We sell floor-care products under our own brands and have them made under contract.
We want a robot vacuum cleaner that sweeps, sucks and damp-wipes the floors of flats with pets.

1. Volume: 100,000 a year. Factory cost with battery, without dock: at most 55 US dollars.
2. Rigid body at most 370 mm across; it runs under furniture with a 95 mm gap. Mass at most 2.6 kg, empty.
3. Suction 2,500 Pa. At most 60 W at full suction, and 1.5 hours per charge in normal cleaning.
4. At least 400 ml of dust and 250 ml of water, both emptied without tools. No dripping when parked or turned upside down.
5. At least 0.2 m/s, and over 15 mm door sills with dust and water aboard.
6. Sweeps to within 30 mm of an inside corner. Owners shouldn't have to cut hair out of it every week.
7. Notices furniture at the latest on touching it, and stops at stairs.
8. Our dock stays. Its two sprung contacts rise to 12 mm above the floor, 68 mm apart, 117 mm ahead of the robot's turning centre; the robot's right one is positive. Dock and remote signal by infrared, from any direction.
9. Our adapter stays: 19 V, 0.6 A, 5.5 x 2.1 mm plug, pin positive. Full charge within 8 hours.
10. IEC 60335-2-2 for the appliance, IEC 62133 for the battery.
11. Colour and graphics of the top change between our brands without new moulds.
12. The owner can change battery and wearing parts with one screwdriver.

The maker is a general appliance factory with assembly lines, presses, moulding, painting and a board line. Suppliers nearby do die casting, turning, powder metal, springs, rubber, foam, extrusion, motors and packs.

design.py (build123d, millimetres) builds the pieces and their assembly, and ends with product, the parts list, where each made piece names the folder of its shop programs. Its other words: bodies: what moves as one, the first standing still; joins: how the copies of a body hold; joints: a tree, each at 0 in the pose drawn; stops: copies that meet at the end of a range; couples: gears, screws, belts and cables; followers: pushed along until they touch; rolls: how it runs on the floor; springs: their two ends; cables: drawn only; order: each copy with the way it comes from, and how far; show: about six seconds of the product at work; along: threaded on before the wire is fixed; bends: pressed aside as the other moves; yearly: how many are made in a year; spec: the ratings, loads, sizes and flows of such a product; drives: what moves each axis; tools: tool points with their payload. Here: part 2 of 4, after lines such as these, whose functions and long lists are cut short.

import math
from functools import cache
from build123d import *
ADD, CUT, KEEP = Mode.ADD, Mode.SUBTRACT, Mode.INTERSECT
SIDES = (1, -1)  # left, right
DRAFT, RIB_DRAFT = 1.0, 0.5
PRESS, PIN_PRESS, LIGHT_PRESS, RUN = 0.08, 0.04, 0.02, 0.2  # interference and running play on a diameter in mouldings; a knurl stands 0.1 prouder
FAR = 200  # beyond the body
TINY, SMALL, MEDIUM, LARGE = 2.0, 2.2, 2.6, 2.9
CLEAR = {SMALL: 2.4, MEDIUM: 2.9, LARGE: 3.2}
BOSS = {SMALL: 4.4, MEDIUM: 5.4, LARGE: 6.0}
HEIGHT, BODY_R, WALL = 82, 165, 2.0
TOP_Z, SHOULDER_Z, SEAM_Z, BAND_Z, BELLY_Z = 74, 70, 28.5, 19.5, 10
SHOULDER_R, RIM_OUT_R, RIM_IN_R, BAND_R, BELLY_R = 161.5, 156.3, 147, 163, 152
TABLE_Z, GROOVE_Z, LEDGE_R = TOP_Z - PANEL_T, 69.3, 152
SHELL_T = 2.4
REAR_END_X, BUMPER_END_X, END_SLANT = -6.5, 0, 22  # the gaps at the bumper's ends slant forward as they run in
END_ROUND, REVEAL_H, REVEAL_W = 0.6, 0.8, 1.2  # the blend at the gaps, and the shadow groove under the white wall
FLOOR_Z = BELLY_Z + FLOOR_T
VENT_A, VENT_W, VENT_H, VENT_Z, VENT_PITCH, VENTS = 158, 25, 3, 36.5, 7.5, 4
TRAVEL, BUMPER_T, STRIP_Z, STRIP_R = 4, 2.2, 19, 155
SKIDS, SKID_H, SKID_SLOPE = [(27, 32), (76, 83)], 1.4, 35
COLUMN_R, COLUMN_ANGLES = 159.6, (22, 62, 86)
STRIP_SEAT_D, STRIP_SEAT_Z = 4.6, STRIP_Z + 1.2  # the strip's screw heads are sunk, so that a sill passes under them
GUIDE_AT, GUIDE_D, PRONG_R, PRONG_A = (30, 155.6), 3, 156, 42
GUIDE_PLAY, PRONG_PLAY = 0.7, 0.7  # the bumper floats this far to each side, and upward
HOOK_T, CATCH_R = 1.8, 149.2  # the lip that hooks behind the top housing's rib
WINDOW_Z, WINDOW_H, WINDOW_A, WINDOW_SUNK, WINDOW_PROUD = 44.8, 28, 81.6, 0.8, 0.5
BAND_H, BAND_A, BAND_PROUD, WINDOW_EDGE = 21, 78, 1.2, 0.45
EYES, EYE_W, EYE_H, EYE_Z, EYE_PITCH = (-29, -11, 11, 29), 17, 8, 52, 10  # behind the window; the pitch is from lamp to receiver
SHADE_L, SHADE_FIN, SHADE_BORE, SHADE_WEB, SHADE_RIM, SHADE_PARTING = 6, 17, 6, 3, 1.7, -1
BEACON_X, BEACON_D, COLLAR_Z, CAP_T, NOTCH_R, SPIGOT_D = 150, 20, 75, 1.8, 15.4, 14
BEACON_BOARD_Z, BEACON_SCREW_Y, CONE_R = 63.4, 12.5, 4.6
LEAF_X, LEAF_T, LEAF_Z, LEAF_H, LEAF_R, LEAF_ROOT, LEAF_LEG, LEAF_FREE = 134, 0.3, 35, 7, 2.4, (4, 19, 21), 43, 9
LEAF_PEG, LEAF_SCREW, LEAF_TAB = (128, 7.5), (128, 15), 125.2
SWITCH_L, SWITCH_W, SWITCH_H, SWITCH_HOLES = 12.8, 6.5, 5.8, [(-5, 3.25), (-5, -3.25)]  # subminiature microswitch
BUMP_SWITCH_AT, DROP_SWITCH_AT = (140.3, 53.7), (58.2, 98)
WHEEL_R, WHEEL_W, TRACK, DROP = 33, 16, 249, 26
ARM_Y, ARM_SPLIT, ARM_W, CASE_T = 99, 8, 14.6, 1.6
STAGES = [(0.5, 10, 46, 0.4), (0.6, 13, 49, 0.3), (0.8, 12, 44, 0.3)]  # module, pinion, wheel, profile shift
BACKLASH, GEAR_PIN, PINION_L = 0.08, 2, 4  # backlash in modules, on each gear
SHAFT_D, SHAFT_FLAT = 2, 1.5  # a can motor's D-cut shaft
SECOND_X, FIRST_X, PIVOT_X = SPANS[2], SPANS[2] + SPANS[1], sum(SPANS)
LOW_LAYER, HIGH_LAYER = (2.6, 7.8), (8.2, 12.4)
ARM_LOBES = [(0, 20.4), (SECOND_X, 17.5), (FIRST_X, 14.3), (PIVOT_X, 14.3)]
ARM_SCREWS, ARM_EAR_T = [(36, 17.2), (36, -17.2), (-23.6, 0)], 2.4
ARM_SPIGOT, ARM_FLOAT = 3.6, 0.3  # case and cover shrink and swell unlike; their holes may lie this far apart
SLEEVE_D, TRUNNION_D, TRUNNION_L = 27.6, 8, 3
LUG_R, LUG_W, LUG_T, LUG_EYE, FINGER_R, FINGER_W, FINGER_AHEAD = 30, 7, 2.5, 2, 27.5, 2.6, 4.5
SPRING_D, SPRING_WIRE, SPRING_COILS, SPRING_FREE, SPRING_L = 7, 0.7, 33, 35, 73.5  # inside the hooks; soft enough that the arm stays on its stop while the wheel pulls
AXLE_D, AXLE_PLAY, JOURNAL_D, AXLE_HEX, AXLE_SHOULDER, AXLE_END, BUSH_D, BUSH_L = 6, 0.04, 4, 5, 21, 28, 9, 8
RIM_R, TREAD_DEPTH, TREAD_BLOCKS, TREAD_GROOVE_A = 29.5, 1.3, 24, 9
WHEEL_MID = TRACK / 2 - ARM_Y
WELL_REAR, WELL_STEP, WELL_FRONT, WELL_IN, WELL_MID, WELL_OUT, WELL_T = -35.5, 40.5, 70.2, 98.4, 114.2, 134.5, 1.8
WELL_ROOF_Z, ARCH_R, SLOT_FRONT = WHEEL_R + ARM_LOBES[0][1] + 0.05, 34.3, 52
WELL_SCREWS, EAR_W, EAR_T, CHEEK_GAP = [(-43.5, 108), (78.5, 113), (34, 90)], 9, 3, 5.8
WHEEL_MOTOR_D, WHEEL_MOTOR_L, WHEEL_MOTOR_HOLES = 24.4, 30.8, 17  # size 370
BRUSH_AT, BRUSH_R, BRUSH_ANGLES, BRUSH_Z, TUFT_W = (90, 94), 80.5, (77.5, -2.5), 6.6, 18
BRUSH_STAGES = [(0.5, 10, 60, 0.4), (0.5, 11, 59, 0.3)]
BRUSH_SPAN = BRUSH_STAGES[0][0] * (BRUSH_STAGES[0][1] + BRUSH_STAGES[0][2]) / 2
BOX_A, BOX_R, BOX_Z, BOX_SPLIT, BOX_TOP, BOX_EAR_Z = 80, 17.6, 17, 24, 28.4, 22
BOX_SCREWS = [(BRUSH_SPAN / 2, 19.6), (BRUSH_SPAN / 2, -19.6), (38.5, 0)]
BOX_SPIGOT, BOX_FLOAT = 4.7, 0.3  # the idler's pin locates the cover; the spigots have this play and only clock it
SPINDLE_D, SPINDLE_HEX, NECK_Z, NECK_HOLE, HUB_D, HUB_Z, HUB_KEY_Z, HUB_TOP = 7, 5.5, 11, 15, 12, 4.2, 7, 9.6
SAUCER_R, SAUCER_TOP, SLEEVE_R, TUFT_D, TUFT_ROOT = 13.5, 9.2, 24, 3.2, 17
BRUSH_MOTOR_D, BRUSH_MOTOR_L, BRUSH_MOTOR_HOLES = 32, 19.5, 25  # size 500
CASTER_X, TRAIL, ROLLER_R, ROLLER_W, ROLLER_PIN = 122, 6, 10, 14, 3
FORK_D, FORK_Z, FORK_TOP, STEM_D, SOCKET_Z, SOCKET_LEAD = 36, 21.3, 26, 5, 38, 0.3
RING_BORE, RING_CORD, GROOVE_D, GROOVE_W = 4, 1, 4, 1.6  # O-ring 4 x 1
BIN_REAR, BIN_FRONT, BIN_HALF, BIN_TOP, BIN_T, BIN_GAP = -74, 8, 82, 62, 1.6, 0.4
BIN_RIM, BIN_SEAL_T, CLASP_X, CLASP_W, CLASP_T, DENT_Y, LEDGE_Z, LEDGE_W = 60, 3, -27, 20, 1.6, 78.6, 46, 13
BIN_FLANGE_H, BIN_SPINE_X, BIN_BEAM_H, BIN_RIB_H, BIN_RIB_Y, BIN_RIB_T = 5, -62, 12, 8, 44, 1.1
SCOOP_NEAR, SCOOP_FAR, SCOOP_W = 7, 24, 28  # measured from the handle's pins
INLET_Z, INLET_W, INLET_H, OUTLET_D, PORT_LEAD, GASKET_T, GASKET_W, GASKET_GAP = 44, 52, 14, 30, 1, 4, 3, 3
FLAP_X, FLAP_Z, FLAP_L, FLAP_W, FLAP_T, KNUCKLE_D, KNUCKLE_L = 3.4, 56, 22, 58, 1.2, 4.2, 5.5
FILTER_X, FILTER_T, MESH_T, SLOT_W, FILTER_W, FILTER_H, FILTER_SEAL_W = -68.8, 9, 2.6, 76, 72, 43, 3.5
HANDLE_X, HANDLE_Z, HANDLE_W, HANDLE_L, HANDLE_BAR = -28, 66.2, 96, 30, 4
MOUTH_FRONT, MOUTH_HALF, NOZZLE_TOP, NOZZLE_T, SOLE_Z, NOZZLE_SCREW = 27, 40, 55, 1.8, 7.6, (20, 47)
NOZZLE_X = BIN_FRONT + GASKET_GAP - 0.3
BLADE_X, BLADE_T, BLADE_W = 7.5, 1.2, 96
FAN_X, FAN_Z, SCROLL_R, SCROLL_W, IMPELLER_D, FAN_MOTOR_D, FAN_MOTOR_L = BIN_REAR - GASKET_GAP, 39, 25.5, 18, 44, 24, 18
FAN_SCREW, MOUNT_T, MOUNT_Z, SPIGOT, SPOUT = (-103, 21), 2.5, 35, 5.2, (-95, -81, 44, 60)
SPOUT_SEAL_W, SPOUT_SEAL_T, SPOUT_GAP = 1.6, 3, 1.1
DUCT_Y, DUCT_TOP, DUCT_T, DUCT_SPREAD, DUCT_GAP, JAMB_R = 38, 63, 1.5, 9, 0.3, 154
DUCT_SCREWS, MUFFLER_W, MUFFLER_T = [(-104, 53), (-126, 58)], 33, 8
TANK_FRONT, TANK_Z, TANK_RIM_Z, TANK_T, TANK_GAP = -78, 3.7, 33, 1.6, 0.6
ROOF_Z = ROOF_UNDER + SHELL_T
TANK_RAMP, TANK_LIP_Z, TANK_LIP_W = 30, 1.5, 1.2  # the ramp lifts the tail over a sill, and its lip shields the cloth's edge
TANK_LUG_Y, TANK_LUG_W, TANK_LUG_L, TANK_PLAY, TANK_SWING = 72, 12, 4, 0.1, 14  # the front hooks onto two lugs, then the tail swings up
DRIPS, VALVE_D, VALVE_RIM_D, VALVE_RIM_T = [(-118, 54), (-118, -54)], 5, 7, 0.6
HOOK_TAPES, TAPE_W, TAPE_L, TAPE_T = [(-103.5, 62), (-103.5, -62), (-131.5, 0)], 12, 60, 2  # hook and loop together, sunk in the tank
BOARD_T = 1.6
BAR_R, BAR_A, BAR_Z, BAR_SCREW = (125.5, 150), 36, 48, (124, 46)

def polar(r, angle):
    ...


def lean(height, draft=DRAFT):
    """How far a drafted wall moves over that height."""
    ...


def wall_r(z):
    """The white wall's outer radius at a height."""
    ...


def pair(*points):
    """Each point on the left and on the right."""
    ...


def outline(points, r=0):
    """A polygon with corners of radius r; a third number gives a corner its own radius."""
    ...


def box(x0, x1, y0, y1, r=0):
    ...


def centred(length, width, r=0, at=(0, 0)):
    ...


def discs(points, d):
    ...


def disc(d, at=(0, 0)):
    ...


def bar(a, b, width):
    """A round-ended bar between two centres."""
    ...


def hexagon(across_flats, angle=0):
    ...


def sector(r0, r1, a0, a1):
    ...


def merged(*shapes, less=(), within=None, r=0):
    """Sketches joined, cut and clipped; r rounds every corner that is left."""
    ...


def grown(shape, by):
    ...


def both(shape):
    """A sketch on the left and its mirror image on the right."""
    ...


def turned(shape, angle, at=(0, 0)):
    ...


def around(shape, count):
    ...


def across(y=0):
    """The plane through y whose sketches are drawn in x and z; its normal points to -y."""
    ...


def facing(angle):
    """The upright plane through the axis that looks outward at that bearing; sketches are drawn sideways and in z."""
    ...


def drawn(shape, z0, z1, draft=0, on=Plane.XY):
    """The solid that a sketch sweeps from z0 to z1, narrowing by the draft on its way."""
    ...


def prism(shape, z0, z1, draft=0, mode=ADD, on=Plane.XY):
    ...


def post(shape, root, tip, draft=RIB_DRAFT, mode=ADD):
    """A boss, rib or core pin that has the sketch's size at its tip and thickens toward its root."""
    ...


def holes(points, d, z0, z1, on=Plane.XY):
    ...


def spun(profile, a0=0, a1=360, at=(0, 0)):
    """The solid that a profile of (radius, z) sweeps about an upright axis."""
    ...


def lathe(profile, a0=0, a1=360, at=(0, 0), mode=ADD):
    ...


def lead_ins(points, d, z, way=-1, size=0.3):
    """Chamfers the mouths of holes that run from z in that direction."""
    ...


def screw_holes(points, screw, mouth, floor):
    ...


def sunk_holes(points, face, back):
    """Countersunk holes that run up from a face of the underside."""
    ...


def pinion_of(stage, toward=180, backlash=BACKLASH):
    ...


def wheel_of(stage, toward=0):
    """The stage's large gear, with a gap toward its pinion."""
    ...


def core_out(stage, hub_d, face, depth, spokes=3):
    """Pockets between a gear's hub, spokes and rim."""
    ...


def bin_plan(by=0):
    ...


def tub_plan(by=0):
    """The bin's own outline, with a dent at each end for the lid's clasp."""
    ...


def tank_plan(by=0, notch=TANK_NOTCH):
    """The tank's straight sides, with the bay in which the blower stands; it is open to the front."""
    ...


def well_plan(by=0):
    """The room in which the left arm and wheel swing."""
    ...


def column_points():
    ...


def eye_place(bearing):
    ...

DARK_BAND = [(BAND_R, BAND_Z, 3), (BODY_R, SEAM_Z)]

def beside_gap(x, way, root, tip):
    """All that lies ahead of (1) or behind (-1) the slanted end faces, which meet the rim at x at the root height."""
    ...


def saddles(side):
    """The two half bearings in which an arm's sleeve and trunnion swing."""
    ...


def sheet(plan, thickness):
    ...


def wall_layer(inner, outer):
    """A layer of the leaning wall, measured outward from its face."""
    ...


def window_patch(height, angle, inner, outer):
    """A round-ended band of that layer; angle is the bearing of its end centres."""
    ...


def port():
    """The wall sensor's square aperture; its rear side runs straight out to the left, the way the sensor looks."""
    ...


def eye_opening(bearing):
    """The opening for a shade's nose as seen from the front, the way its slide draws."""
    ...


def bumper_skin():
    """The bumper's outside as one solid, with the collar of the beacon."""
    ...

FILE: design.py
@cache
def make_bumper():
    under = TOP_Z - BUMPER_T + 0.1
    inner_wall = [(BODY_R - BUMPER_T, SEAM_Z), (wall_r(SHOULDER_Z - 1.2) - BUMPER_T, SHOULDER_Z - 1.2, 1), (RIM_OUT_R - 0.8, under, 1)]
    ribs = both(merged(*(bar(polar(COLUMN_R, a), polar(BODY_R + 2, a), BOSS[SMALL]) for a in COLUMN_ANGLES)))
    with BuildPart() as columns:  # for the strip's screws
        post(ribs, under + 0.5, SEAM_Z)
        lathe([(0, SEAM_Z), (BODY_R - 1, SEAM_Z), (SHOULDER_R - 1, SHOULDER_Z - 0.5), (RIM_OUT_R - 0.5, under + 1), (0, under + 1)], mode=KEEP)
        prism(discs(column_points(), BOSS[SMALL]), SEAM_Z, STRIP_Z + WALL, RIB_DRAFT)
    with BuildPart() as bumper:
        add(bumper_skin())
        lathe([(0, SEAM_Z), *inner_wall, (RIM_IN_R + HOOK_T, under), (RIM_IN_R + HOOK_T, GROOVE_Z + 0.4), (0, GROOVE_Z + 0.4)], -96, 96, mode=CUT)
        prism(box(BEACON_X - BEACON_D, BEACON_X + 3, -17, 17), SHOULDER_Z - 2, under, mode=CUT)
        add(columns.part)
        screw_holes(column_points(), SMALL, STRIP_Z + WALL, STRIP_Z + WALL + 9)
        add(window_patch(WINDOW_H + 0.3, WINDOW_A, -WINDOW_SUNK, 1), mode=CUT)
        prism(merged(*(eye_opening(a) for a in EYES)), 120, FAR, mode=CUT, on=facing(0))
        add(port(), mode=CUT)
        holes([(BEACON_X, 0)], SPIGOT_D + 0.1, GROOVE_Z, COLLAR_Z)
        post(discs(pair((BEACON_X, BEACON_SCREW_Y)), BOSS[SMALL]), under + 0.5, BEACON_BOARD_Z + BOARD_T)
        screw_holes(pair((BEACON_X, BEACON_SCREW_Y)), SMALL, BEACON_BOARD_Z + BOARD_T, under)
    return bumper.part


def make_window():
    """Dark to the eye and clear to infrared."""
    with BuildPart() as window:
        for patch in (window_patch(WINDOW_H, WINDOW_A, -WINDOW_SUNK, WINDOW_PROUD), window_patch(BAND_H, BAND_A, 0, BAND_PROUD)):
            add(patch.chamfer(WINDOW_EDGE, None, patch.faces().sort_by(SortBy.AREA)[-1].edges()))
        add(port(), mode=CUT)
    return window.part


def make_eye_shade():
    """Two black tunnels end on the window, and a fin stands between lamp and receiver, so that only light from outside crosses over.."""
    own = eye_place(0).inverse()
    body = centred(EYE_W + 2 * SHADE_RIM, EYE_H + 2.4, 1)
    tunnels = merged(*(centred(SHADE_BORE, SHADE_BORE, 1, (side * (SHADE_BORE + SHADE_WEB) / 2, 0)) for side in SIDES))
    with BuildPart() as shade:
        prism(body, SHADE_PARTING, -SHADE_L, DRAFT)
        prism(body, SHADE_PARTING, 1)
        add(own * wall_layer(-BUMPER_T, 1), mode=CUT)
        prism(centred(EYE_W, EYE_H, 1), SHADE_PARTING, BUMPER_T)
        add(own * wall_layer(-WINDOW_SUNK, 3), mode=CUT)
        post(box(-0.5, 0.5, BAR_Z + BOARD_T + 0.7 - EYE_Z, EYE_H / 2 + 0.9), -SHADE_L, -SHADE_FIN)
        prism(tunnels, SHADE_PARTING, BUMPER_T, mode=CUT)
        prism(tunnels, SHADE_PARTING, -SHADE_L, -DRAFT, CUT)
    return shade.part


def make_bumper_strip():
    top, flange = SEAM_Z - 0.2, STRIP_Z + WALL
    x, y = GUIDE_AT
    with BuildPart() as strip:
        lathe([(STRIP_R, STRIP_Z), (BAND_R - 0.1, STRIP_Z), (BAND_R + 0.4, STRIP_Z + 0.5), (BODY_R, top), (BODY_R - 1.8, top), (BAND_R - 0.8, flange), (STRIP_R, flange)], -95, 95)
        add(beside_gap(BUMPER_END_X, 1, SEAM_Z, 0), mode=KEEP)
        skid = [(BAND_R - 2.8, STRIP_Z + 1), (BAND_R - 2.4, STRIP_Z - SKID_H), (BAND_R - 0.6, STRIP_Z - SKID_H), (BAND_R - 0.1, STRIP_Z + 1)]
        skid_plans = both(merged(*(sector(BAND_R - 6, BAND_R + 3, a0, a1) for a0, a1 in SKIDS)))
        add(spun(skid, -89, 89) & drawn(grown(skid_plans, lean(SKID_H + 1, SKID_SLOPE)), STRIP_Z + 1, STRIP_Z - SKID_H, SKID_SLOPE))
        holes(column_points(), CLEAR[SMALL], STRIP_Z - SKID_H, flange)
        prism(discs(column_points(), STRIP_SEAT_D), STRIP_Z, STRIP_SEAT_Z, DRAFT, CUT)
        prism(both(bar((x + GUIDE_PLAY, y), (x + TRAVEL, y), GUIDE_D + 2 * GUIDE_PLAY)), STRIP_Z - SKID_H, flange, mode=CUT)  # for the guide pins
    return strip.part


def make_beacon_lens():
    """A clear plug whose cone of 45 degrees reflects light from all round straight down to the receiver."""
    r, spigot, top = BEACON_D / 2, SPIGOT_D / 2, HEIGHT - CAP_T
    glue_channel = [(spigot, COLLAR_Z + 0.2), (r - 0.7, COLLAR_Z + 0.2), (r - 0.65, COLLAR_Z)]
    with BuildPart() as lens:
        lathe([(spigot - 2.3, TOP_Z - 2), (spigot - 0.3, TOP_Z - 2), (spigot, TOP_Z - 1.7), *glue_channel, (r - 0.3, COLLAR_Z), (r, top), (CONE_R, top), (0, top - CONE_R), (0, TOP_Z), (spigot - 2.35, TOP_Z)])
    return lens.part


def make_beacon_cap():
    r, under = BEACON_D / 2, HEIGHT - CAP_T
    with BuildPart() as cap:
        spigot = [(CONE_R - 1.7, under), (CONE_R - 1.6, under - 0.7), (CONE_R - 0.8, under - 0.7), (CONE_R - 0.1, under)]
        lathe([(0, under), *spigot, (r + 0.3, under), (r + 0.3, HEIGHT, 0.8), (0, HEIGHT)])
    return cap.part


def leaf_angle():
    """The bend at which the leaf lies on the bumper's front column."""
    x, y = polar(COLUMN_R, COLUMN_ANGLES[0])
    reach = BOSS[SMALL] / 2 + lean(LEAF_Z + 10 - SEAM_Z, RIB_DRAFT)
    dx, dy = x - (LEAF_X + LEAF_T + LEAF_R), y - LEAF_ROOT[2]
    return math.degrees(math.atan2(dx, dy) - math.asin((reach - LEAF_R) / math.hypot(dx, dy)))


@cache
def make_left_leaf_spring():
    """Stands on edge on the caster well and presses the bumper forward.."""
    start, tab_end, knee = LEAF_ROOT
    bend_z = LEAF_Z + LEAF_T + LEAF_R
    low, top, angle = bend_z + 1, bend_z + 1 + LEAF_H, leaf_angle()
    centre = (LEAF_X + LEAF_T + LEAF_R, knee)
    leg = turned(box(-LEAF_R - LEAF_T, -LEAF_R, 0, LEAF_LEG), -angle, centre)
    with BuildPart() as leaf:
        prism(merged(box(LEAF_X, LEAF_X + LEAF_T, start, knee), turned(sector(LEAF_R, LEAF_R + LEAF_T, 180 - angle, 180), 0, centre), leg), low, top)
        prism(box(LEAF_X, LEAF_X + LEAF_T, start, tab_end), bend_z, low)
        prism(turned(sector(LEAF_R, LEAF_R + LEAF_T, -90, 0), 0, (LEAF_X - LEAF_R, bend_z)), -tab_end, -start, on=across())
        prism(merged(box(LEAF_TAB, LEAF_X - LEAF_R, start, tab_end), less=[disc(2, LEAF_PEG), disc(CLEAR[SMALL], LEAF_SCREW)]), LEAF_Z, LEAF_Z + LEAF_T)
    return leaf.part


def mirrored(left):
    with BuildPart() as right:
        mirror(left, Plane.XZ)
    return right.part


def make_right_leaf_spring():
    return mirrored(make_left_leaf_spring())


# ---------------------------------------------------------------- wheel modules


def arch(radius, rear, front):
    """The wheel arch seen from the side: a crown of that radius on two sloping legs."""
    legs = [polar(radius, 90 + way * (90 - math.degrees(math.acos(radius / abs(x))))) for way, x in ((1, rear), (-1, front))]
    crown = merged(disc(2 * radius), outline([(rear, 0), legs[0], legs[1], (front, 0)]), within=box(-FAR, FAR, 0, FAR))
    return turned(crown, 0, (0, WHEEL_R))


@cache
def well_shape(by):
    """The left wheel housing's room, or with a wall thickness its outside."""
    with BuildPart() as hood:
        prism(merged(well_plan(by), within=box(-FAR, WELL_STEP + by - 1, WELL_MID - by, FAR)), WHEEL_R, WHEEL_R + ARCH_R + by + 1, RIB_DRAFT)
        prism(arch(ARCH_R + by, WELL_REAR - by, WELL_STEP + by), -FAR, 0, mode=KEEP, on=across())
        prism(well_plan(by), WHEEL_R, WELL_ROOF_Z + by, RIB_DRAFT)
    return hood.part


SPRING_Y = ARM_Y + ARM_SPLIT + LUG_T / 2
SPRING_X = PIVOT_X - LUG_EYE / 2 - SPRING_L
WELL_TOP = WELL_ROOF_Z + WELL_T
DROP_SCREW = tuple(a + b for a, b in zip(DROP_SWITCH_AT, SWITCH_HOLES[0]))


def finger_way(by=0):
    """The channel in the front wall in which the arm's finger stands."""
    return box(WELL_FRONT - 1, WELL_FRONT + 3.8 + by, SPRING_Y - LUG_T / 2 - 0.6 - by, SPRING_Y + LUG_T / 2 + 0.6 + by)


def housing_ear(root, screw):
    """A screw's ear between two sloping cheeks, which lead the wheel's load up into the roof."""
    reach, top = math.dist(root, screw), WHEEL_R + EAR_T
    with BuildPart() as ear:
        post(bar((0, 0), (reach, 0), EAR_W), WHEEL_R, WELL_ROOF_Z)
        post(box(WELL_T, FAR, -CHEEK_GAP / 2, CHEEK_GAP / 2), WELL_ROOF_Z, top, mode=CUT)
        prism(outline([(WELL_T - 0.5, WELL_ROOF_Z), (reach + 3, top), (FAR, top), (FAR, WELL_ROOF_Z)]), -EAR_W, EAR_W, mode=CUT, on=across())
    return turned(ear.part, math.degrees(math.atan2(screw[1] - root[1], screw[0] - root[0])), root)


@cache
def make_left_wheel_housing():
    swing = math.radians(DROP)
    slot_rear = PIVOT_X - LUG_W / 2 / math.cos(swing) - (WELL_TOP - WHEEL_R) * math.tan(swing) - 0.05
    rib_top, back, sink = WHEEL_R + LUG_R - SPRING_D / 2 - 0.5, LUG_R * math.sin(swing), LUG_R * (1 - math.cos(swing))
    roots = [(WELL_REAR, WELL_SCREWS[0][1]), (WELL_FRONT, WELL_SCREWS[1][1]), (WELL_SCREWS[2][0], WELL_IN)]
    x, y = DROP_SWITCH_AT
    with BuildPart() as housing:
        add(well_shape(WELL_T))
        add([housing_ear(root, screw) for root, screw in zip(roots, WELL_SCREWS)])
        post(finger_way(CASE_T), WHEEL_R, WELL_TOP)
        add(well_shape(0), mode=CUT)
        holes(WELL_SCREWS, CLEAR[MEDIUM], WHEEL_R, WHEEL_R + EAR_T)
        saddles(1)
        post(merged(finger_way(), box(slot_rear, WELL_FRONT, SPRING_Y - LUG_T / 2 - 0.6, SPRING_Y + LUG_T / 2 + 0.6)), WHEEL_R, WELL_TOP, mode=CUT)
        post(box(WELL_REAR - 1, slot_rear - 3, SPRING_Y - 0.9, SPRING_Y + 0.9), WELL_TOP, rib_top)
        prism(outline([(SPRING_X, rib_top), (PIVOT_X - back, rib_top - sink), (PIVOT_X - back, rib_top)]), -SPRING_Y - 2, 2 - SPRING_Y, mode=CUT, on=across())  # the rib falls with the spring at full drop
        post(box(SPRING_X - 10, SPRING_X + 3, SPRING_Y - 1.5, SPRING_Y + 1.5), WELL_TOP, WHEEL_R + LUG_R + 3)
        prism(box(SPRING_X - 1.5, SPRING_X, SPRING_Y - 3, SPRING_Y + 3), WHEEL_R + LUG_R + 3, WHEEL_R + LUG_R - 0.5, 2, CUT)
        post(box(x - SWITCH_W, x, y + SWITCH_L / 2 + 0.1, y + SWITCH_L / 2 + 1.3), WELL_TOP, WELL_TOP + 2.5)  # the drop switch's fence and boss
        post(disc(BOSS[SMALL], DROP_SCREW), WELL_ROOF_Z, WELL_TOP - 6)
        screw_holes([DROP_SCREW], TINY, WELL_TOP, WELL_TOP - 5)
    return housing.part


def make_right_wheel_housing():
    return mirrored(make_left_wheel_housing())


def arm_plan(by=0):
    lobes = [disc(2 * (r + by), (x, 0)) for x, r in ARM_LOBES[:2]]
    return merged(*lobes, bar((FIRST_X, 0), (PIVOT_X, 0), 2 * (ARM_LOBES[2][1] + by)), r=2 - by)


def arm_ears(width):
    return merged(*(bar((x, y), (x, y * 0.7) if y else (x + 4, 0), width) for x, y in ARM_SCREWS))


def motor_seat(at, spacing, face, inner):
    """The pilot bore and two screw holes for a can motor."""
    holes([at], 6.6, face, inner)
    holes([(at[0], way * spacing / 2) for way in SIDES], 2.7, face, inner)


GEAR_PINS = [(FIRST_X, 0), (SECOND_X, 0)]


def make_arm_case():
    with BuildPart() as case:
        prism(arm_plan(), ARM_SPLIT, 0, DRAFT)
        prism(merged(discs(ARM_SCREWS, BOSS[SMALL] + 0.1), arm_ears(2.6)), ARM_SPLIT, 0, RIB_DRAFT)
        prism(arm_plan(-CASE_T), ARM_SPLIT, WALL, DRAFT, CUT)
        prism(merged(disc(SLEEVE_D, (PIVOT_X, 0)), less=[disc(WHEEL_MOTOR_D + 0.6, (PIVOT_X, 0))]), 0, -TRUNNION_L)
        prism(discs(ARM_SCREWS, ARM_SPIGOT), ARM_SPLIT, ARM_SPLIT + 0.8)
        screw_holes(ARM_SCREWS, SMALL, ARM_SPLIT + 0.8, 0)
        prism(merged(discs(GEAR_PINS, 5), disc(8)), WALL, LOW_LAYER[0] - 0.15)
        holes(GEAR_PINS, GEAR_PIN - PIN_PRESS, 0, LOW_LAYER[0])
        holes([(0, 0)], JOURNAL_D + RUN, 0, LOW_LAYER[0])
        lead_ins(GEAR_PINS, GEAR_PIN - PIN_PRESS, LOW_LAYER[0] - 0.15, size=0.2)
        lead_ins([(0, 0)], JOURNAL_D + RUN, LOW_LAYER[0] - 0.15)
        motor_seat((PIVOT_X, 0), WHEEL_MOTOR_HOLES, 0, WALL)
    return case.part


COVER_UNDER = ARM_W - 1.8


def arm_slot(at, width):
    """A hole that is drawn out along the arm."""
    x, y = at
    return bar((x - ARM_FLOAT, y), (x + ARM_FLOAT, y), width)


@cache
def make_right_arm_cover():
    """The second gear's pin locates it and the rear spigot clocks it; the first gear's pin stands in a slot, and the front spigots stand free."""
    front, rear = ARM_SCREWS[:2], ARM_SCREWS[2]
    pin_seats = merged(arm_slot(GEAR_PINS[0], GEAR_PIN + 0.05), disc(GEAR_PIN + 0.05, GEAR_PINS[1]))
    lug = merged(bar((PIVOT_X, 10), (PIVOT_X, LUG_R), LUG_W), less=[disc(LUG_EYE, (PIVOT_X, LUG_R))])
    finger = turned(box(FINGER_AHEAD, FINGER_AHEAD + FINGER_W, 10, FINGER_R, 0.6), -DROP, (PIVOT_X, 0))  # trips the switch in the last 5 degrees of the drop
    with BuildPart() as cover:
        prism(arm_plan(), ARM_SPLIT, ARM_W, DRAFT)
        prism(arm_ears(5.8), ARM_SPLIT, ARM_SPLIT + ARM_EAR_T)
        prism(merged(lug, finger), ARM_SPLIT, ARM_SPLIT + LUG_T)
        prism(arm_plan(-CASE_T), ARM_SPLIT, COVER_UNDER, DRAFT, CUT)
        prism(merged(discs(front, SMALL + 2 * ARM_FLOAT), arm_slot(rear, CLEAR[SMALL])), ARM_SPLIT, ARM_SPLIT + ARM_EAR_T, mode=CUT)
        prism(merged(discs(front, ARM_SPIGOT + 2 * ARM_FLOAT), arm_slot(rear, ARM_SPIGOT + 0.1)), ARM_SPLIT, ARM_SPLIT + 1, mode=CUT)
        prism(discs(GEAR_PINS, 5), COVER_UNDER, HIGH_LAYER[1] + 0.15)
        prism(pin_seats, HIGH_LAYER[1], ARM_W, mode=CUT)
        prism(grown(pin_seats, 0.3), HIGH_LAYER[1] + 0.15, HIGH_LAYER[1] + 0.45, 45, CUT)
        post(disc(BUSH_D + 4), ARM_W, COVER_UNDER + BUSH_L)
        holes([(0, 0)], BUSH_D - PRESS, COVER_UNDER, COVER_UNDER + BUSH_L)
        post(disc(BUSH_D + 0.1), COVER_UNDER + BUSH_L, COVER_UNDER + 5, 6, CUT)
        prism(disc(TRUNNION_D + 3, (PIVOT_X, 0)), ARM_W, ARM_W + 0.3)
        prism(disc(TRUNNION_D, (PIVOT_X, 0)), ARM_W, ARM_W + TRUNNION_L)
        holes([(PIVOT_X, 0)], TRUNNION_D - 3.6, ARM_W, ARM_W + TRUNNION_L)
    return cover.part


def make_left_arm_cover():
    return mirrored(make_right_arm_cover())


def shaft_plan(play=0):
    return merged(disc(SHAFT_D + play), less=[box(SHAFT_FLAT - SHAFT_D / 2 + play / 2, SHAFT_D, -SHAFT_D, SHAFT_D)])


def make_pinion():
    with BuildPart() as pinion:
        prism(pinion_of(STAGES[0], 0), 0, PINION_L)
        prism(shaft_plan(0.05), 0, PINION_L, mode=CUT)
    return pinion.part


FIRST_STEP = LOW_LAYER[0] + 3.8


def make_first_gear():
    with BuildPart() as gear:
        prism(wheel_of(STAGES[0]), LOW_LAYER[0], FIRST_STEP)
        core_out(STAGES[0], 6, LOW_LAYER[0], 2)
        prism(pinion_of(STAGES[1]), FIRST_STEP, HIGH_LAYER[1])
        holes([(0, 0)], GEAR_PIN + RUN, 0, ARM_W)
    return gear.part


def make_second_gear():
    with BuildPart() as gear:
        prism(wheel_of(STAGES[1]), *HIGH_LAYER)
        core_out(STAGES[1], 6, HIGH_LAYER[1], -2.2)
        prism(pinion_of(STAGES[2]), LOW_LAYER[0], HIGH_LAYER[0])
        holes([(0, 0)], GEAR_PIN + RUN, 0, ARM_W)
    return gear.part


def make_axle_gear():
    bore = AXLE_D - AXLE_PLAY - PRESS
    with BuildPart() as gear:
        prism(wheel_of(STAGES[2]), *LOW_LAYER)
        core_out(STAGES[2], 10.6, LOW_LAYER[1], -3, 6)
        post(disc(10.5), LOW_LAYER[1], COVER_UNDER - 0.15)
        holes([(0, 0)], bore, 0, ARM_W)
        lead_ins([(0, 0)], bore, COVER_UNDER - 0.15, size=0.4)
    return gear.part


AXLE_TAP, AXLE_DRILL = 8, 10.5


def axle_profile():
    r, journal = (AXLE_D - AXLE_PLAY) / 2, JOURNAL_D / 2
    return [(0, 0.2), (journal - 0.3, 0.2), (journal, 0.5), (journal, LOW_LAYER[0]), (r, LOW_LAYER[0] + 0.6), (r, AXLE_SHOULDER), (0, AXLE_SHOULDER)]


def make_axle():
    with BuildPart() as axle:
        lathe(axle_profile())
        prism(hexagon(AXLE_HEX), AXLE_SHOULDER, AXLE_END)
        holes([(0, 0)], 3, AXLE_END - AXLE_TAP, AXLE_END)
        lathe([(0, AXLE_END), (1.25, AXLE_END), (1.25, AXLE_END - AXLE_DRILL), (0, AXLE_END - AXLE_DRILL - 0.75)], mode=CUT)
    return axle.part


def rim_profile():
    """The hub's outside, with a key ring that holds the tyre."""
    inner, outer = WHEEL_MID - WHEEL_W / 2, WHEEL_MID + WHEEL_W / 2
    key = [(RIM_R, WHEEL_MID - 1), (RIM_R + 0.7, WHEEL_MID - 1), (RIM_R + 0.7, WHEEL_MID + 1), (RIM_R, WHEEL_MID + 1)]
    return [(0, inner), (RIM_R - 0.15, inner), *key, (RIM_R - 0.15, outer), (0, outer)]


def make_wheel_hub():
    inner, outer, bore = WHEEL_MID - WHEEL_W / 2, WHEEL_MID + WHEEL_W / 2, 2 * (RIM_R - 1.8)
    with BuildPart() as hub:
        lathe(rim_profile())
        prism(disc(bore), inner, AXLE_END, DRAFT, CUT)
        prism(disc(bore - 0.4), outer, AXLE_END + WALL, 10, CUT)
        post(disc(10), AXLE_END, AXLE_SHOULDER + 0.05)
        post(around(box(4, RIM_R - 1, -0.55, 0.55), 6), AXLE_END, AXLE_SHOULDER + 1)
        post(hexagon(AXLE_HEX + 0.04), AXLE_SHOULDER, AXLE_END, mode=CUT)
        prism(hexagon(AXLE_HEX + 0.9), AXLE_SHOULDER, AXLE_SHOULDER + 0.4, 45, CUT)
        holes([(0, 0)], 3.2, AXLE_END, outer)
    return hub.part


def make_tyre():
    """Its grooves run right across, so that a block hooks over a sill's edge.."""
    pitch = 360 / TREAD_BLOCKS
    groove = sector(WHEEL_R - TREAD_DEPTH, WHEEL_R + 1, (pitch - TREAD_GROOVE_A) / 2, (pitch + TREAD_GROOVE_A) / 2)
    row = merged(disc(2 * WHEEL_R), less=[around(groove, TREAD_BLOCKS)])
    with BuildPart() as tyre:
        prism(row, WHEEL_MID, WHEEL_MID + WHEEL_W / 2, DRAFT)
        prism(row, WHEEL_MID, WHEEL_MID - WHEEL_W / 2, DRAFT)
        lathe(rim_profile(), mode=CUT)
    return tyre.part


def tube(outer, bore, length):
    return sheet(merged(disc(outer), less=[disc(bore)]), length)


def make_arm_spring():
    """Wound without initial tension."""
    return tube(SPRING_D, SPRING_D - 2 * SPRING_WIRE, SPRING_L)


# ---------------------------------------------------------------- side brush drives


BOX_FLOOR, BOX_CEILING, BOX_STEP = BOX_Z + CASE_T, BOX_TOP - 1.8, 23.2
BOX_PIN_Z = BOX_TOP - 13  # the idler's pin lies between two blind holes


def box_plan(by=0):
    return discs([(0, 0), (BRUSH_SPAN, 0)], 2 * (BOX_R + by))


def box_ears():
    return merged(*(bar((x, y), (x, y * 0.7) if y else (x - 5, 0), 6.6) for x, y in BOX_SCREWS))


def make_brush_case():
    with BuildPart() as case:
        prism(box_plan(), BOX_SPLIT, BOX_Z, DRAFT)
        prism(box_ears(), BOX_EAR_Z, BOX_SPLIT)
        prism(box_plan(-CASE_T), BOX_SPLIT, BOX_FLOOR, DRAFT, CUT)
        prism(discs(BOX_SCREWS, BOX_SPIGOT), BOX_SPLIT, BOX_SPLIT + 0.8)
        holes(BOX_SCREWS, CLEAR[MEDIUM], BOX_EAR_Z, BOX_SPLIT + 1)
        post(disc(SPINDLE_D + 4.4), BOX_Z, NECK_Z)
        prism(merged(disc(SPINDLE_D + 4), disc(5, (BRUSH_SPAN, 0))), BOX_FLOOR, BOX_FLOOR + 0.25)
        post(disc(5, (BRUSH_SPAN, 0)), BOX_Z, BOX_PIN_Z - 1)
        prism(disc(SPINDLE_D + RUN), BOX_FLOOR + 0.4, NECK_Z, RIB_DRAFT, CUT)
        lead_ins([(0, 0)], SPINDLE_D + RUN, BOX_FLOOR + 0.25)
        holes([(BRUSH_SPAN, 0)], GEAR_PIN - PIN_PRESS, BOX_PIN_Z, BOX_SPLIT)
    return case.part


def make_brush_cover():
    with BuildPart() as cover:
        prism(box_plan(), BOX_SPLIT, BOX_TOP, DRAFT)
        prism(box_ears(), BOX_SPLIT, BOX_SPLIT + ARM_EAR_T)
        prism(box_plan(-CASE_T), BOX_SPLIT, BOX_CEILING, DRAFT, CUT)
        holes(BOX_SCREWS, CLEAR[MEDIUM], BOX_SPLIT, BOX_SPLIT + ARM_EAR_T)
        holes(BOX_SCREWS, BOX_SPIGOT + BOX_FLOAT, BOX_SPLIT, BOX_SPLIT + 1)
        prism(disc(5, (BRUSH_SPAN, 0)), BOX_CEILING, BOX_CEILING - 0.25)
        holes([(BRUSH_SPAN, 0)], GEAR_PIN + 0.05, BOX_SPLIT, BOX_TOP - 0.8)
        lead_ins([(BRUSH_SPAN, 0)], GEAR_PIN + 0.05, BOX_CEILING - 0.25, 1)
        motor_seat((0, 0), BRUSH_MOTOR_HOLES, BOX_TOP, BOX_CEILING)
    return cover.part


def make_brush_idler():
    with BuildPart() as gear:
        prism(wheel_of(BRUSH_STAGES[0], 180), BOX_STEP, BOX_CEILING - 0.4)
        core_out(BRUSH_STAGES[0], 6, BOX_CEILING - 0.4, -1.5)
        prism(pinion_of(BRUSH_STAGES[1]), BOX_FLOOR + 0.4, BOX_STEP)
        holes([(0, 0)], GEAR_PIN + RUN, BOX_Z, BOX_TOP)
    return gear.part


BRUSH_GEAR_TOP = BOX_STEP - 0.7


def make_brush_gear():
    with BuildPart() as gear:
        prism(wheel_of(BRUSH_STAGES[1]), BOX_FLOOR + 0.4, BRUSH_GEAR_TOP)
        core_out(BRUSH_STAGES[1], SPINDLE_D, BRUSH_GEAR_TOP, -1.8)
        prism(disc(SPINDLE_D), BOX_FLOOR + 0.4, HUB_TOP, RIB_DRAFT)
        prism(hexagon(SPINDLE_HEX, BRUSH_ANGLES[1] - BOX_A), HUB_TOP, BRUSH_Z)
        screw_holes([(0, 0)], MEDIUM, BRUSH_Z, BRUSH_GEAR_TOP)
    return gear.part


@cache
def hub_outside():
    """A round hub with three keys that hold the rubber."""
    with BuildPart() as hub:
        prism(disc(HUB_D), HUB_KEY_Z, HUB_TOP, 3)
        prism(disc(HUB_D), HUB_KEY_Z, HUB_Z, 3)
        prism(around(box(0, HUB_D / 2 + 2, -1.5, 1.5), 3), HUB_KEY_Z, HUB_KEY_Z + 1.2)
    return hub.part

def make_brush_hub():
    with BuildPart() as hub:
        add(hub_outside())
        prism(hexagon(SPINDLE_HEX + 0.1), BRUSH_Z, HUB_TOP, mode=CUT)
        sunk_holes([(0, 0)], HUB_Z, BRUSH_Z)
    return hub.part


def make_brush_arms():
    """Three rubber arms that fold away from a sill, on a saucer that rides up it.."""
    section = outline([(-2.2, HUB_Z, 1), (2.2, HUB_Z, 1), (2.9, SAUCER_TOP), (-2.9, SAUCER_TOP)])
    with BuildPart() as arms:
        lathe([(0, HUB_Z), (HUB_D / 2 + 0.5, HUB_Z), (SAUCER_R, SAUCER_TOP - 0.8), (SAUCER_R, SAUCER_TOP), (0, SAUCER_TOP)])
        for k in range(3):
            prism(section, HUB_D / 4, SLEEVE_R, on=facing(120 * k))
            holes([(0, BRUSH_Z)], TUFT_D, TUFT_ROOT, SLEEVE_R, facing(120 * k))
        add(hub_outside(), mode=CUT)
    return arms.part


def make_tuft():
    """Nylon bristles that fan out from a fused root and bend down to the floor."""
    count, start, parted, knee, half = 6, SLEEVE_R + 0.5, 40, 54, TUFT_D / 2
    edge = lambda x, k: (half + (TUFT_W / 2 - half) * (x - start) / (BRUSH_R - start)) * (2 * k / count - 1)
    gaps = [outline([(parted, edge(parted, k) - 0.04), (BRUSH_R, edge(BRUSH_R, k) - 0.2), (BRUSH_R, edge(BRUSH_R, k) + 0.2), (parted, edge(parted, k) + 0.04)]) for k in range(1, count)]
    fan = outline([(start, -half), (BRUSH_R, -TUFT_W / 2), (BRUSH_R, TUFT_W / 2), (start, half)])
    side = [(start, BRUSH_Z - half), (start + 4, BRUSH_Z - half, 12), (knee, 0, 70), (BRUSH_R, 0), (BRUSH_R, 2), (knee, 2.4, 70), (start + 4, BRUSH_Z + half, 15), (start, BRUSH_Z + half)]
    with BuildPart() as tuft:
        prism(merged(fan, less=gaps, within=disc(2 * BRUSH_R - 0.2)), 0, HUB_TOP)
        prism(outline(side), -TUFT_W, TUFT_W, mode=KEEP, on=across())
        prism(disc(TUFT_D, (0, BRUSH_Z)), TUFT_ROOT, start, on=facing(0))
    return tuft.part


def make_hair_seal():
    return tube(SPINDLE_D + 6, SPINDLE_D, 1.5)


# ---------------------------------------------------------------- caster


CHEEK_Y, CHEEK_T, FORK_SKIRT_Z, RUNNER_Z = ROLLER_W / 2 + 0.3, 2.6, 13, 4.5


def make_caster_fork():
    """Its cheeks are runners, which carry the nose from the belly's ramp up onto the roller."""
    cheek = outline([(-TRAIL - 5, FORK_Z + 1, 0), (-TRAIL - 4.4, RUNNER_Z, 4), (0, RUNNER_Z, 6), (11.5, ROLLER_R + 1.5, 0), (11.5, FORK_Z + 1, 0)])
    with BuildPart() as cheeks:
        post(both(box(-14, 10.5, CHEEK_Y + 0.1, CHEEK_Y + CHEEK_T)), FORK_Z + 1, RUNNER_Z)
        prism(cheek, -FORK_D, FORK_D, mode=KEEP, on=across())
    with BuildPart() as fork:
        prism(disc(FORK_D), FORK_SKIRT_Z, FORK_Z + WALL, DRAFT)
        prism(disc(FORK_D - 3), FORK_SKIRT_Z, FORK_Z, DRAFT, CUT)
        add(cheeks.part)
        prism(disc(STEM_D + 4.4), FORK_Z + WALL, FORK_TOP)
        holes([(0, 0)], STEM_D - PRESS, FORK_Z, FORK_TOP)
        holes([(-TRAIL, ROLLER_R)], ROLLER_PIN - PRESS, -FORK_D, FORK_D, across())
    return fork.part


def make_caster_roller():
    half, end_r = ROLLER_W / 2, ROLLER_R - 1.7
    with BuildPart() as roller:
        with BuildSketch(Plane.XZ):
            with BuildLine():
                Polyline((end_r, half), (0, half), (0, -half), (end_r, -half))
                ThreePointArc((end_r, -half), (ROLLER_R, 0), (end_r, half))
            make_face()
        revolve(axis=Axis.Z)
        for way in SIDES:
            lathe([(3.3, way * half), (end_r - 1.6, way * half), (end_r - 1.7, way), (3.4, way)], mode=CUT)
        holes([(0, 0)], ROLLER_PIN + RUN, -half, half)
    return roller.part


GROOVE_LOW = SOCKET_Z - 0.2
STEM_TOP = GROOVE_LOW + GROOVE_W + 1.8


def stem_profile(groove=True):
    r, neck, z = STEM_D / 2, GROOVE_D / 2, GROOVE_LOW
    waist = [(r, z), (neck, z), (neck, z + GROOVE_W), (r, z + GROOVE_W)] if groove else []
    return [(0, FORK_Z - 1.2), (r + 1, FORK_Z - 1.2), (r + 1.25, FORK_Z - 0.95), (r + 1.25, FORK_Z), (r, FORK_Z), *waist, (r, STEM_TOP - 0.4), (r - 0.4, STEM_TOP), (0, STEM_TOP)]


def make_caster_stem():
    """The ring in its groove springs out above the socket; a firm pull takes the caster out from below, for cleaning."""
    with BuildPart() as stem:
        lathe(stem_profile())
    return stem.part


# ---------------------------------------------------------------- air path


def funnel(inset, top):
    """The nozzle's duct, from the mouth to the bin's inlet; with an inset, its bore, in which 8 l/s rise at over 8 m/s."""
    rows = [(BELLY_Z, MOUTH_FRONT, MOUTH_HALF), (30, NOZZLE_X + 16, INLET_W / 2 + 7), (top, NOZZLE_X + 13.5, INLET_W / 2 + 6)]
    plans = [Plane.XY.offset(z) * box(NOZZLE_X + inset + lean(z - BELLY_Z, RIB_DRAFT), x - inset, -y + 1.2 * inset, y - 1.2 * inset) for z, x, y in rows]
    with BuildPart() as duct:
        loft(plans, ruled=True)
    return duct.part


def inlet_plan(by=0):
    return centred(INLET_W + 2 * by, INLET_H + 2 * by, 2 + by, (0, INLET_Z))


SOLE, SOLE_RAMP = (0.5, 36, -55, 55), 25


def make_nozzle():
    with BuildPart() as nozzle:
        prism(box(*SOLE, 6), BELLY_Z, BELLY_Z - 0.6)
        prism(box(*SOLE, 6), BELLY_Z - 0.6, SOLE_Z, 90 - SOLE_RAMP)
        add(funnel(0, NOZZLE_TOP))
        add(funnel(NOZZLE_T, NOZZLE_TOP - NOZZLE_T), mode=CUT)
        prism(box(NOZZLE_X + NOZZLE_T, MOUTH_FRONT - NOZZLE_T, 1.2 * NOZZLE_T - MOUTH_HALF, MOUTH_HALF - 1.2 * NOZZLE_T), SOLE_Z, BELLY_Z, mode=CUT)
        prism(inlet_plan(), NOZZLE_X - 1, NOZZLE_X + 3, mode=CUT, on=facing(0))
        prism(centred(BLADE_T + 0.2, BLADE_W + 0.4, at=(BLADE_X, 0)), SOLE_Z, BELLY_Z, mode=CUT)
        prism(centred(5.2, BLADE_W + 0.4, at=(BLADE_X, 0)), BELLY_Z - 1.2, BELLY_Z, mode=CUT)
        sunk_holes(pair(NOZZLE_SCREW), SOLE_Z, BELLY_Z)
    return nozzle.part


def blade_section():
    half = [(2.4, BELLY_Z), (2.4, BELLY_Z - 1.2), (BLADE_T / 2, BELLY_Z - 1.2), (0.4, 0.5)]
    return half + [(-x, z) for x, z in half[::-1]]


def make_blade():
    """A soft lip behind the mouth; its head is trapped between the nozzle and the belly."""
    with BuildPart() as blade:
        prism(outline(blade_section()), -BLADE_W / 2, BLADE_W / 2, on=across())
    return blade.part


BIN_FLOOR, BIN_LID_TOP = FLOOR_Z + BIN_T, BIN_TOP + BIN_T
MESH_H, MESH_FRONT = BIN_RIM - BIN_FLOOR, FILTER_X + FILTER_T + MESH_T + 0.2
CLASP_Y = DENT_Y + 0.1


def make_bin():
    half, front = SLOT_W / 2 + 0.55, MESH_FRONT + 0.5
    guide = [(BIN_REAR + 1.2, half - 4), (FILTER_X - 0.5, half - 4), (FILTER_X - 0.5, half), (front, half), (front, half - 3.5), (front + 1.1, half - 3.5), (front + 1.1, half + 1.1), (BIN_REAR + 1.2, half + 1.1)]
    ledge = [(DENT_Y - 1, LEDGE_Z), (CLASP_Y + 1, LEDGE_Z), (CLASP_Y + 1, LEDGE_Z + 0.5), (DENT_Y - 1, LEDGE_Z + 4)]
    with BuildPart() as ribs:
        post(both(outline(guide)), BIN_FLOOR - 0.5, BIN_RIM)
        prism(tub_plan(-0.8), BIN_RIM, FLOOR_Z, DRAFT, KEEP)
    with BuildPart() as tub:
        prism(tub_plan(-0.05), BIN_RIM, FLOOR_Z, DRAFT)
        chamfer(tub.faces().sort_by(Axis.Z)[0].edges(), 1)
        for x, way, foot, width in ((BIN_REAR, 1, FLOOR_Z + 2, 50), (BIN_FRONT, -1, INLET_Z - 15, 64)):  # flat lands, with ramps that squeeze the gaskets
            prism(outline([(x + way * 1.2, foot), (x, foot + 3), (x, BIN_RIM), (x + way * 1.2, BIN_RIM)]), -width / 2, width / 2, on=across())
        for side in SIDES:
            prism(outline([(side * y, z) for y, z in ledge]), CLASP_X - LEDGE_W / 2, CLASP_X + LEDGE_W / 2, on=facing(0))
        prism(tub_plan(-BIN_T), BIN_RIM, BIN_FLOOR, DRAFT, CUT)
        add(ribs.part)
        prism(inlet_plan(), BIN_FRONT - 2.6, BIN_FRONT + 1, mode=CUT, on=facing(0))
        holes([(0, FAN_Z)], OUTLET_D, BIN_REAR - 1, BIN_REAR + 2.6, facing(0))
        # Bevels that let the openings slide past the gaskets
        prism(inlet_plan(PORT_LEAD), BIN_FRONT, BIN_FRONT - PORT_LEAD, 45, CUT, facing(0))
        prism(disc(OUTLET_D + 2 * PORT_LEAD, (0, FAN_Z)), BIN_REAR, BIN_REAR + PORT_LEAD, 45, CUT, facing(0))
    return tub.part


def clasp_eye():
    return box(CLASP_X - LEDGE_W / 2 - 0.3, CLASP_X + LEDGE_W / 2 + 0.3, LEDGE_Z, LEDGE_Z + 4)


def scoop_plans(by=0):
    """A hollow for two fingertips inside the handle, whichever way it lies."""
    middle = (SCOOP_NEAR + SCOOP_FAR) / 2
    return merged(*(centred(SCOOP_FAR - SCOOP_NEAR + 2 * by, SCOOP_W + 2 * by, 3 + by, (HANDLE_X + way * middle, 0)) for way in SIDES))


def flap_lugs(by=0):
    return both(box(FLAP_X - 3.5 - by, FLAP_X + 2.3 + by, FLAP_W / 2 + 0.4 - by, FLAP_W / 2 + 3 + by))


def make_bin_lid():
    """Two clasps hook over the bin's ledges and hold the seal squeezed; a fingertip lifts them off.
    Two beams run from clasp to clasp and carry the handle; ribs, a spine over the filter and a flange lead their force out to the seal."""
    tip, crest, flap_stop = LEDGE_Z - 3.5, BIN_LID_TOP + BIN_FLANGE_H, FLAP_Z + FLAP_T + 0.05
    beams = merged(*(centred(BIN_RIB_T, 2 * DENT_Y - 10, at=(HANDLE_X + way * (SCOOP_NEAR - 1), 0)) for way in SIDES))
    tray = merged(bin_plan(-BIN_T), less=[centred(BIN_RIB_T, 2 * FAR, at=(BIN_SPINE_X, 0))])
    lead_in = [(CLASP_Y - 1, tip + 2.7), (CLASP_Y + 0.9, tip), (CLASP_Y - 1, tip)]
    with BuildPart() as lid:
        prism(bin_plan(), BIN_TOP, crest, RIB_DRAFT)
        prism(tray, crest, BIN_LID_TOP, RIB_DRAFT, CUT)
        post(beams, BIN_TOP, BIN_TOP - BIN_BEAM_H)
        post(both(box(BIN_REAR + 5.5, FLAP_X - 2, BIN_RIB_Y, BIN_RIB_Y + BIN_RIB_T)), BIN_TOP, BIN_TOP - BIN_RIB_H)
        prism(scoop_plans(BIN_T), BIN_TOP, flap_stop, 5)
        prism(scoop_plans(), BIN_LID_TOP, flap_stop + BIN_T, 5, CUT)
        prism(both(centred(CLASP_W, CLASP_T + 0.2, at=(CLASP_X, CLASP_Y + CLASP_T / 2 + 0.1))), BIN_TOP, tip, RIB_DRAFT)
        prism(clasp_eye(), -BIN_HALF, BIN_HALF, mode=CUT, on=across())
        for side in SIDES:
            prism(outline([(side * y, z) for y, z in lead_in]), CLASP_X - CLASP_W, CLASP_X + CLASP_W, mode=CUT, on=facing(0))
        post(flap_lugs(), BIN_TOP, FLAP_Z - 2.6)
        holes([(FLAP_X, FLAP_Z)], GEAR_PIN - LIGHT_PRESS, -BIN_RIB_Y, BIN_RIB_Y, across())
        post(both(centred(6, 2.6, 0.5, (HANDLE_X, HANDLE_W / 2 + 1.6))), BIN_LID_TOP, HANDLE_Z + 2.6)
        holes([(HANDLE_X, HANDLE_Z)], GEAR_PIN - LIGHT_PRESS, -HANDLE_W, HANDLE_W, across())
        prism(merged(*(centred(3, 10, at=(HANDLE_X + way * (HANDLE_L - 3), 0)) for way in SIDES)), BIN_LID_TOP, HANDLE_Z - HANDLE_BAR / 2)  # the handle lies down either way
    return lid.part


def make_bin_seal():
    """Closed-cell foam that lies on the bin's rim and on the filter's top edge."""
    face = FILTER_X + FILTER_T
    dirty_side = merged(tub_plan(-4.5), flap_lugs(0.2), less=[box(BIN_REAR, face, -SLOT_W / 2 - 3, SLOT_W / 2 + 3)])
    clean_side = box(BIN_REAR + 4.5, face - 3.5, 4.5 - SLOT_W / 2, SLOT_W / 2 - 4.5)
    return sheet(merged(tub_plan(-0.05), less=[dirty_side, clean_side]), BIN_SEAL_T)


def make_filter_seal():
    """Closed-cell foam round the filter's sides and foot."""
    x, y = FILTER_W / 2, FILTER_H / 2
    return sheet(merged(box(-x - FILTER_SEAL_W, x + FILTER_SEAL_W, -y - FILTER_SEAL_W, y), less=[box(-x, x, -y, y + 1)]), FILTER_T - 3)


def make_bin_handle():
    half, r = HANDLE_W / 2, HANDLE_BAR / 2
    bail = merged(outline([(0, -half, 0), (HANDLE_L, -half, 12), (HANDLE_L, half, 12), (0, half, 0)]), less=[box(-20, HANDLE_L - 8, 4.6 - half, half - 4.6, 7)])
    with BuildPart() as handle:
        prism(bail, -r, r)
        for side in SIDES:
            prism(disc(HANDLE_BAR), -2.3, 2.3, on=across(side * (half - 2.3)))
        holes([(0, 0)], GEAR_PIN + RUN, -HANDLE_W, HANDLE_W, across())
    return handle.part


def make_inlet_flap():
    """It hangs on the bin's lid, behind its pins, so that its weight lays its rim on the wall round the inlet."""
    wall = lambda y: BIN_FRONT - BIN_T - FLAP_X - lean(BIN_RIM - FLAP_Z - y)
    rim = turned(merged(inlet_plan(2.3), less=[inlet_plan(1)]), 0, (0, -FLAP_Z))
    with BuildPart() as flap:
        prism(rim, 0, BIN_FRONT)
        prism(outline([(0, 0), (0, wall(0)), (-FLAP_L, wall(-FLAP_L)), (-FLAP_L, 0)]), -FLAP_W, FLAP_W, mode=KEEP, on=facing(0))
        prism(box(-FLAP_W / 2, FLAP_W / 2, -FLAP_L, 0), 0, -FLAP_T)
        for side in SIDES:
            ends = side * (FLAP_W / 2 - KNUCKLE_L), side * FLAP_W / 2
            prism(disc(KNUCKLE_D), *ends, on=facing(0))
            holes([(0, 0)], GEAR_PIN + RUN, *ends, facing(0))
    return flap.part


def make_mesh_frame():
    width, height = (SLOT_W - 8) / 4, (MESH_H - 7) / 2
    panes = [centred(width - 1.6, height - 1.6, 1, ((k - 1.5) * width, way * height / 2)) for k in range(4) for way in SIDES]
    return sheet(merged(centred(SLOT_W, MESH_H, 1), less=panes), MESH_T - 0.2)


def make_mesh():
    return sheet(centred(SLOT_W - 2, MESH_H - 2, 1), 0.2)


def make_filter():
    """A pleated HEPA pack in its frame."""
    half, pleats = FILTER_W / 2 - 2, 18
    zigzag = [(-half + k * half / pleats, 1 + (k % 2) * (FILTER_T - 2.6)) for k in range(2 * pleats + 1)]
    with BuildPart() as pack:
        prism(merged(centred(FILTER_W, FILTER_H), less=[centred(2 * half, FILTER_H - 4)]), 0, FILTER_T)
        prism(outline(zigzag + [(x, z + 0.9) for x, z in zigzag[::-1]]), 2 - FILTER_H / 2, FILTER_H / 2 - 2, on=across())
    return pack.part


def inlet_gasket_plan():
    return turned(merged(inlet_plan(PORT_LEAD + GASKET_W), less=[inlet_plan(PORT_LEAD)]), 0, (0, -INLET_Z))


def fan_gasket_plan():
    return merged(disc(OUTLET_D + 2 * (PORT_LEAD + GASKET_W)), less=[disc(OUTLET_D + 2 * PORT_LEAD)])


def make_inlet_gasket():
    return sheet(inlet_gasket_plan(), GASKET_T)


def make_fan_gasket():
    return sheet(fan_gasket_plan(), GASKET_T)


def make_fan_mount():
    return tube(SPIGOT + 4.8, SPIGOT + 0.2, MOUNT_T)


def make_spout_seal():
    """Closed-cell foam round the blower's spout, between the duct's notch and the chassis's sill."""
    width, height = SPOUT[1] - SPOUT[0], SPOUT[3] - SPOUT[2]
    return sheet(merged(centred(width + 2 * SPOUT_SEAL_W, height + 2 * SPOUT_SEAL_W), less=[centred(width, height)]), SPOUT_SEAL_T)


def duct_plan(by=0):
    a, b = (polar(BODY_R + 4, VENT_A + way * DUCT_SPREAD) for way in (-1, 1))
    return grown(outline([(FAN_X - 0.6, DUCT_Y), (FAN_X - 0.6, 62, 8), a, b], 2), by)


@cache
def duct_outside():
    """A hood that runs out to the white wall, all round the four vents."""
    inside = lambda z: (wall_r(z) - SHELL_T - DUCT_GAP, z)
    with BuildPart() as hood:
        prism(duct_plan(), ROOF_Z, DUCT_TOP, DRAFT)
        lathe([(0, ROOF_Z), inside(ROOF_Z), inside(DUCT_TOP), (0, DUCT_TOP)], mode=KEEP)
    return hood.part


MUFFLER_H = DUCT_TOP - DUCT_T - ROOF_Z


def make_exhaust_duct():
    x0, x1, _, top = SPOUT
    with BuildPart() as jambs:  # the foam lies against them
        post(turned(both(box(JAMB_R + 0.2, JAMB_R + 1.2, MUFFLER_W / 2 - 2, MUFFLER_W)), VENT_A), DUCT_TOP, ROOF_Z)
        add(duct_outside(), mode=KEEP)
    with BuildPart() as duct:
        add(duct_outside())
        prism(duct_plan(-DUCT_T), ROOF_Z, DUCT_TOP - DUCT_T, DRAFT, CUT)
        add(jambs.part)
        post(box(x0 - SPOUT_GAP, x1 + SPOUT_GAP, DUCT_Y - 2, DUCT_Y + 4), ROOF_Z, top + SPOUT_GAP, mode=CUT)
        holes(DUCT_SCREWS, CLEAR[MEDIUM], DUCT_TOP - DUCT_T, DUCT_TOP)
    return duct.part


def muffler_plan():
    return centred(MUFFLER_W, MUFFLER_H, 1)


def make_exhaust_foam():
    return sheet(muffler_plan(), MUFFLER_T)


# ---------------------------------------------------------------- water tank and mop


TANK_PARTING, TANK_UPPER_R = SEAM_Z - REVEAL_H, 160.4  # inside the white wall it leaves room for its swing
TANK_FOOT_R = BELLY_R - (BELLY_Z - TANK_Z)
TANK_RAMP_Z = BELLY_Z + 0.5
TANK_LIP_X = TANK_FRONT - lean(TANK_RAMP_Z - TANK_LIP_Z, 90 - TANK_RAMP) - TANK_LIP_W
TANK_PIVOT = (TANK_FRONT + TANK_GAP - TANK_LUG_L, 0, FLOOR_Z)


def below_tank_ramp(wall=0):
    """All that lies under the ramp at the tank's front, or under the ramp's inner face."""
    z = TANK_RAMP_Z + wall / math.cos(math.radians(TANK_RAMP))
    run = lean(z, 90 - TANK_RAMP)
    return drawn(outline([(TANK_FRONT - run, 0), (TANK_FRONT + run, 0), (TANK_FRONT + run, 2 * z)]), -FAR, FAR, on=across())


def tank_hooks(by=0):
    """The two recesses whose roofs rest on the chassis's lugs."""
    return both(box(TANK_PIVOT[0] - 1 - by, TANK_FRONT + 1, TANK_LUG_Y - TANK_LUG_W / 2 - 0.5 - by, TANK_LUG_Y + TANK_LUG_W / 2 + 0.5 + by))


def tape_beds(by=0):
    return merged(*(centred(TAPE_W + 2 * by, TAPE_L + 2 * by, 2 + by, at) for at in HOOK_TAPES))


@cache
def tank_room():
    floor, inside = TANK_Z + TANK_T, TANK_UPPER_R - TANK_T
    with BuildPart() as room:
        prism(tank_plan(-TANK_T), TANK_RIM_Z, floor, RIB_DRAFT)
        lathe([(0, floor), (TANK_FOOT_R - 0.7, floor, 2), (inside - 0.3, BAND_Z - 2, 3), (inside - 0.1, TANK_RIM_Z), (0, TANK_RIM_Z)], mode=KEEP)
        add(below_tank_ramp(TANK_T), mode=CUT)
        post(tank_hooks(TANK_T), floor, FLOOR_Z + TANK_PLAY + TANK_T, DRAFT, CUT)
        prism(tape_beds(TANK_T), floor, floor + TAPE_T, 5, CUT)
    return room.part


def shoulder_groove():
    """It cores out the thick shoulder behind the dark band."""
    return drawn(sector(TANK_UPPER_R, BODY_R - WALL, 138, 222), TANK_PARTING, TANK_PARTING - 5, 8)


def make_tank():
    with BuildPart() as tank:
        prism(tank_plan(), TANK_PARTING, TANK_LIP_Z, RIB_DRAFT)
        prism(tank_plan(), TANK_PARTING, TANK_RIM_Z, RIB_DRAFT)
        foot = (TANK_FOOT_R - (TANK_Z - TANK_LIP_Z), TANK_LIP_Z)
        lathe([(0, TANK_LIP_Z), foot, DARK_BAND[0], (BODY_R - 0.2, TANK_PARTING), (TANK_UPPER_R, TANK_PARTING), (TANK_UPPER_R - 0.3, TANK_RIM_Z), (0, TANK_RIM_Z)], mode=KEEP)
        add(tank_room(), mode=CUT)
        add(shoulder_groove(), mode=CUT)
        # The underside: ramp, lip, hooks, beds for the tapes, seats for the valves
        add(below_tank_ramp(), mode=CUT)
        prism(box(-FAR, TANK_LIP_X, -FAR, FAR), TANK_LIP_Z, TANK_Z, mode=CUT)
        post(tank_hooks(), TANK_Z, FLOOR_Z + TANK_PLAY, DRAFT, CUT)
        prism(tape_beds(0.2), TANK_Z, TANK_Z + TAPE_T, mode=CUT)
        holes(DRIPS, VALVE_D, TANK_Z, TANK_Z + TANK_T)
    return tank.part


def tank_cover_plan(by=0):
    return merged(tank_plan(by - 0.1), within=disc(2 * (TANK_UPPER_R - 0.4 + by)), r=1)
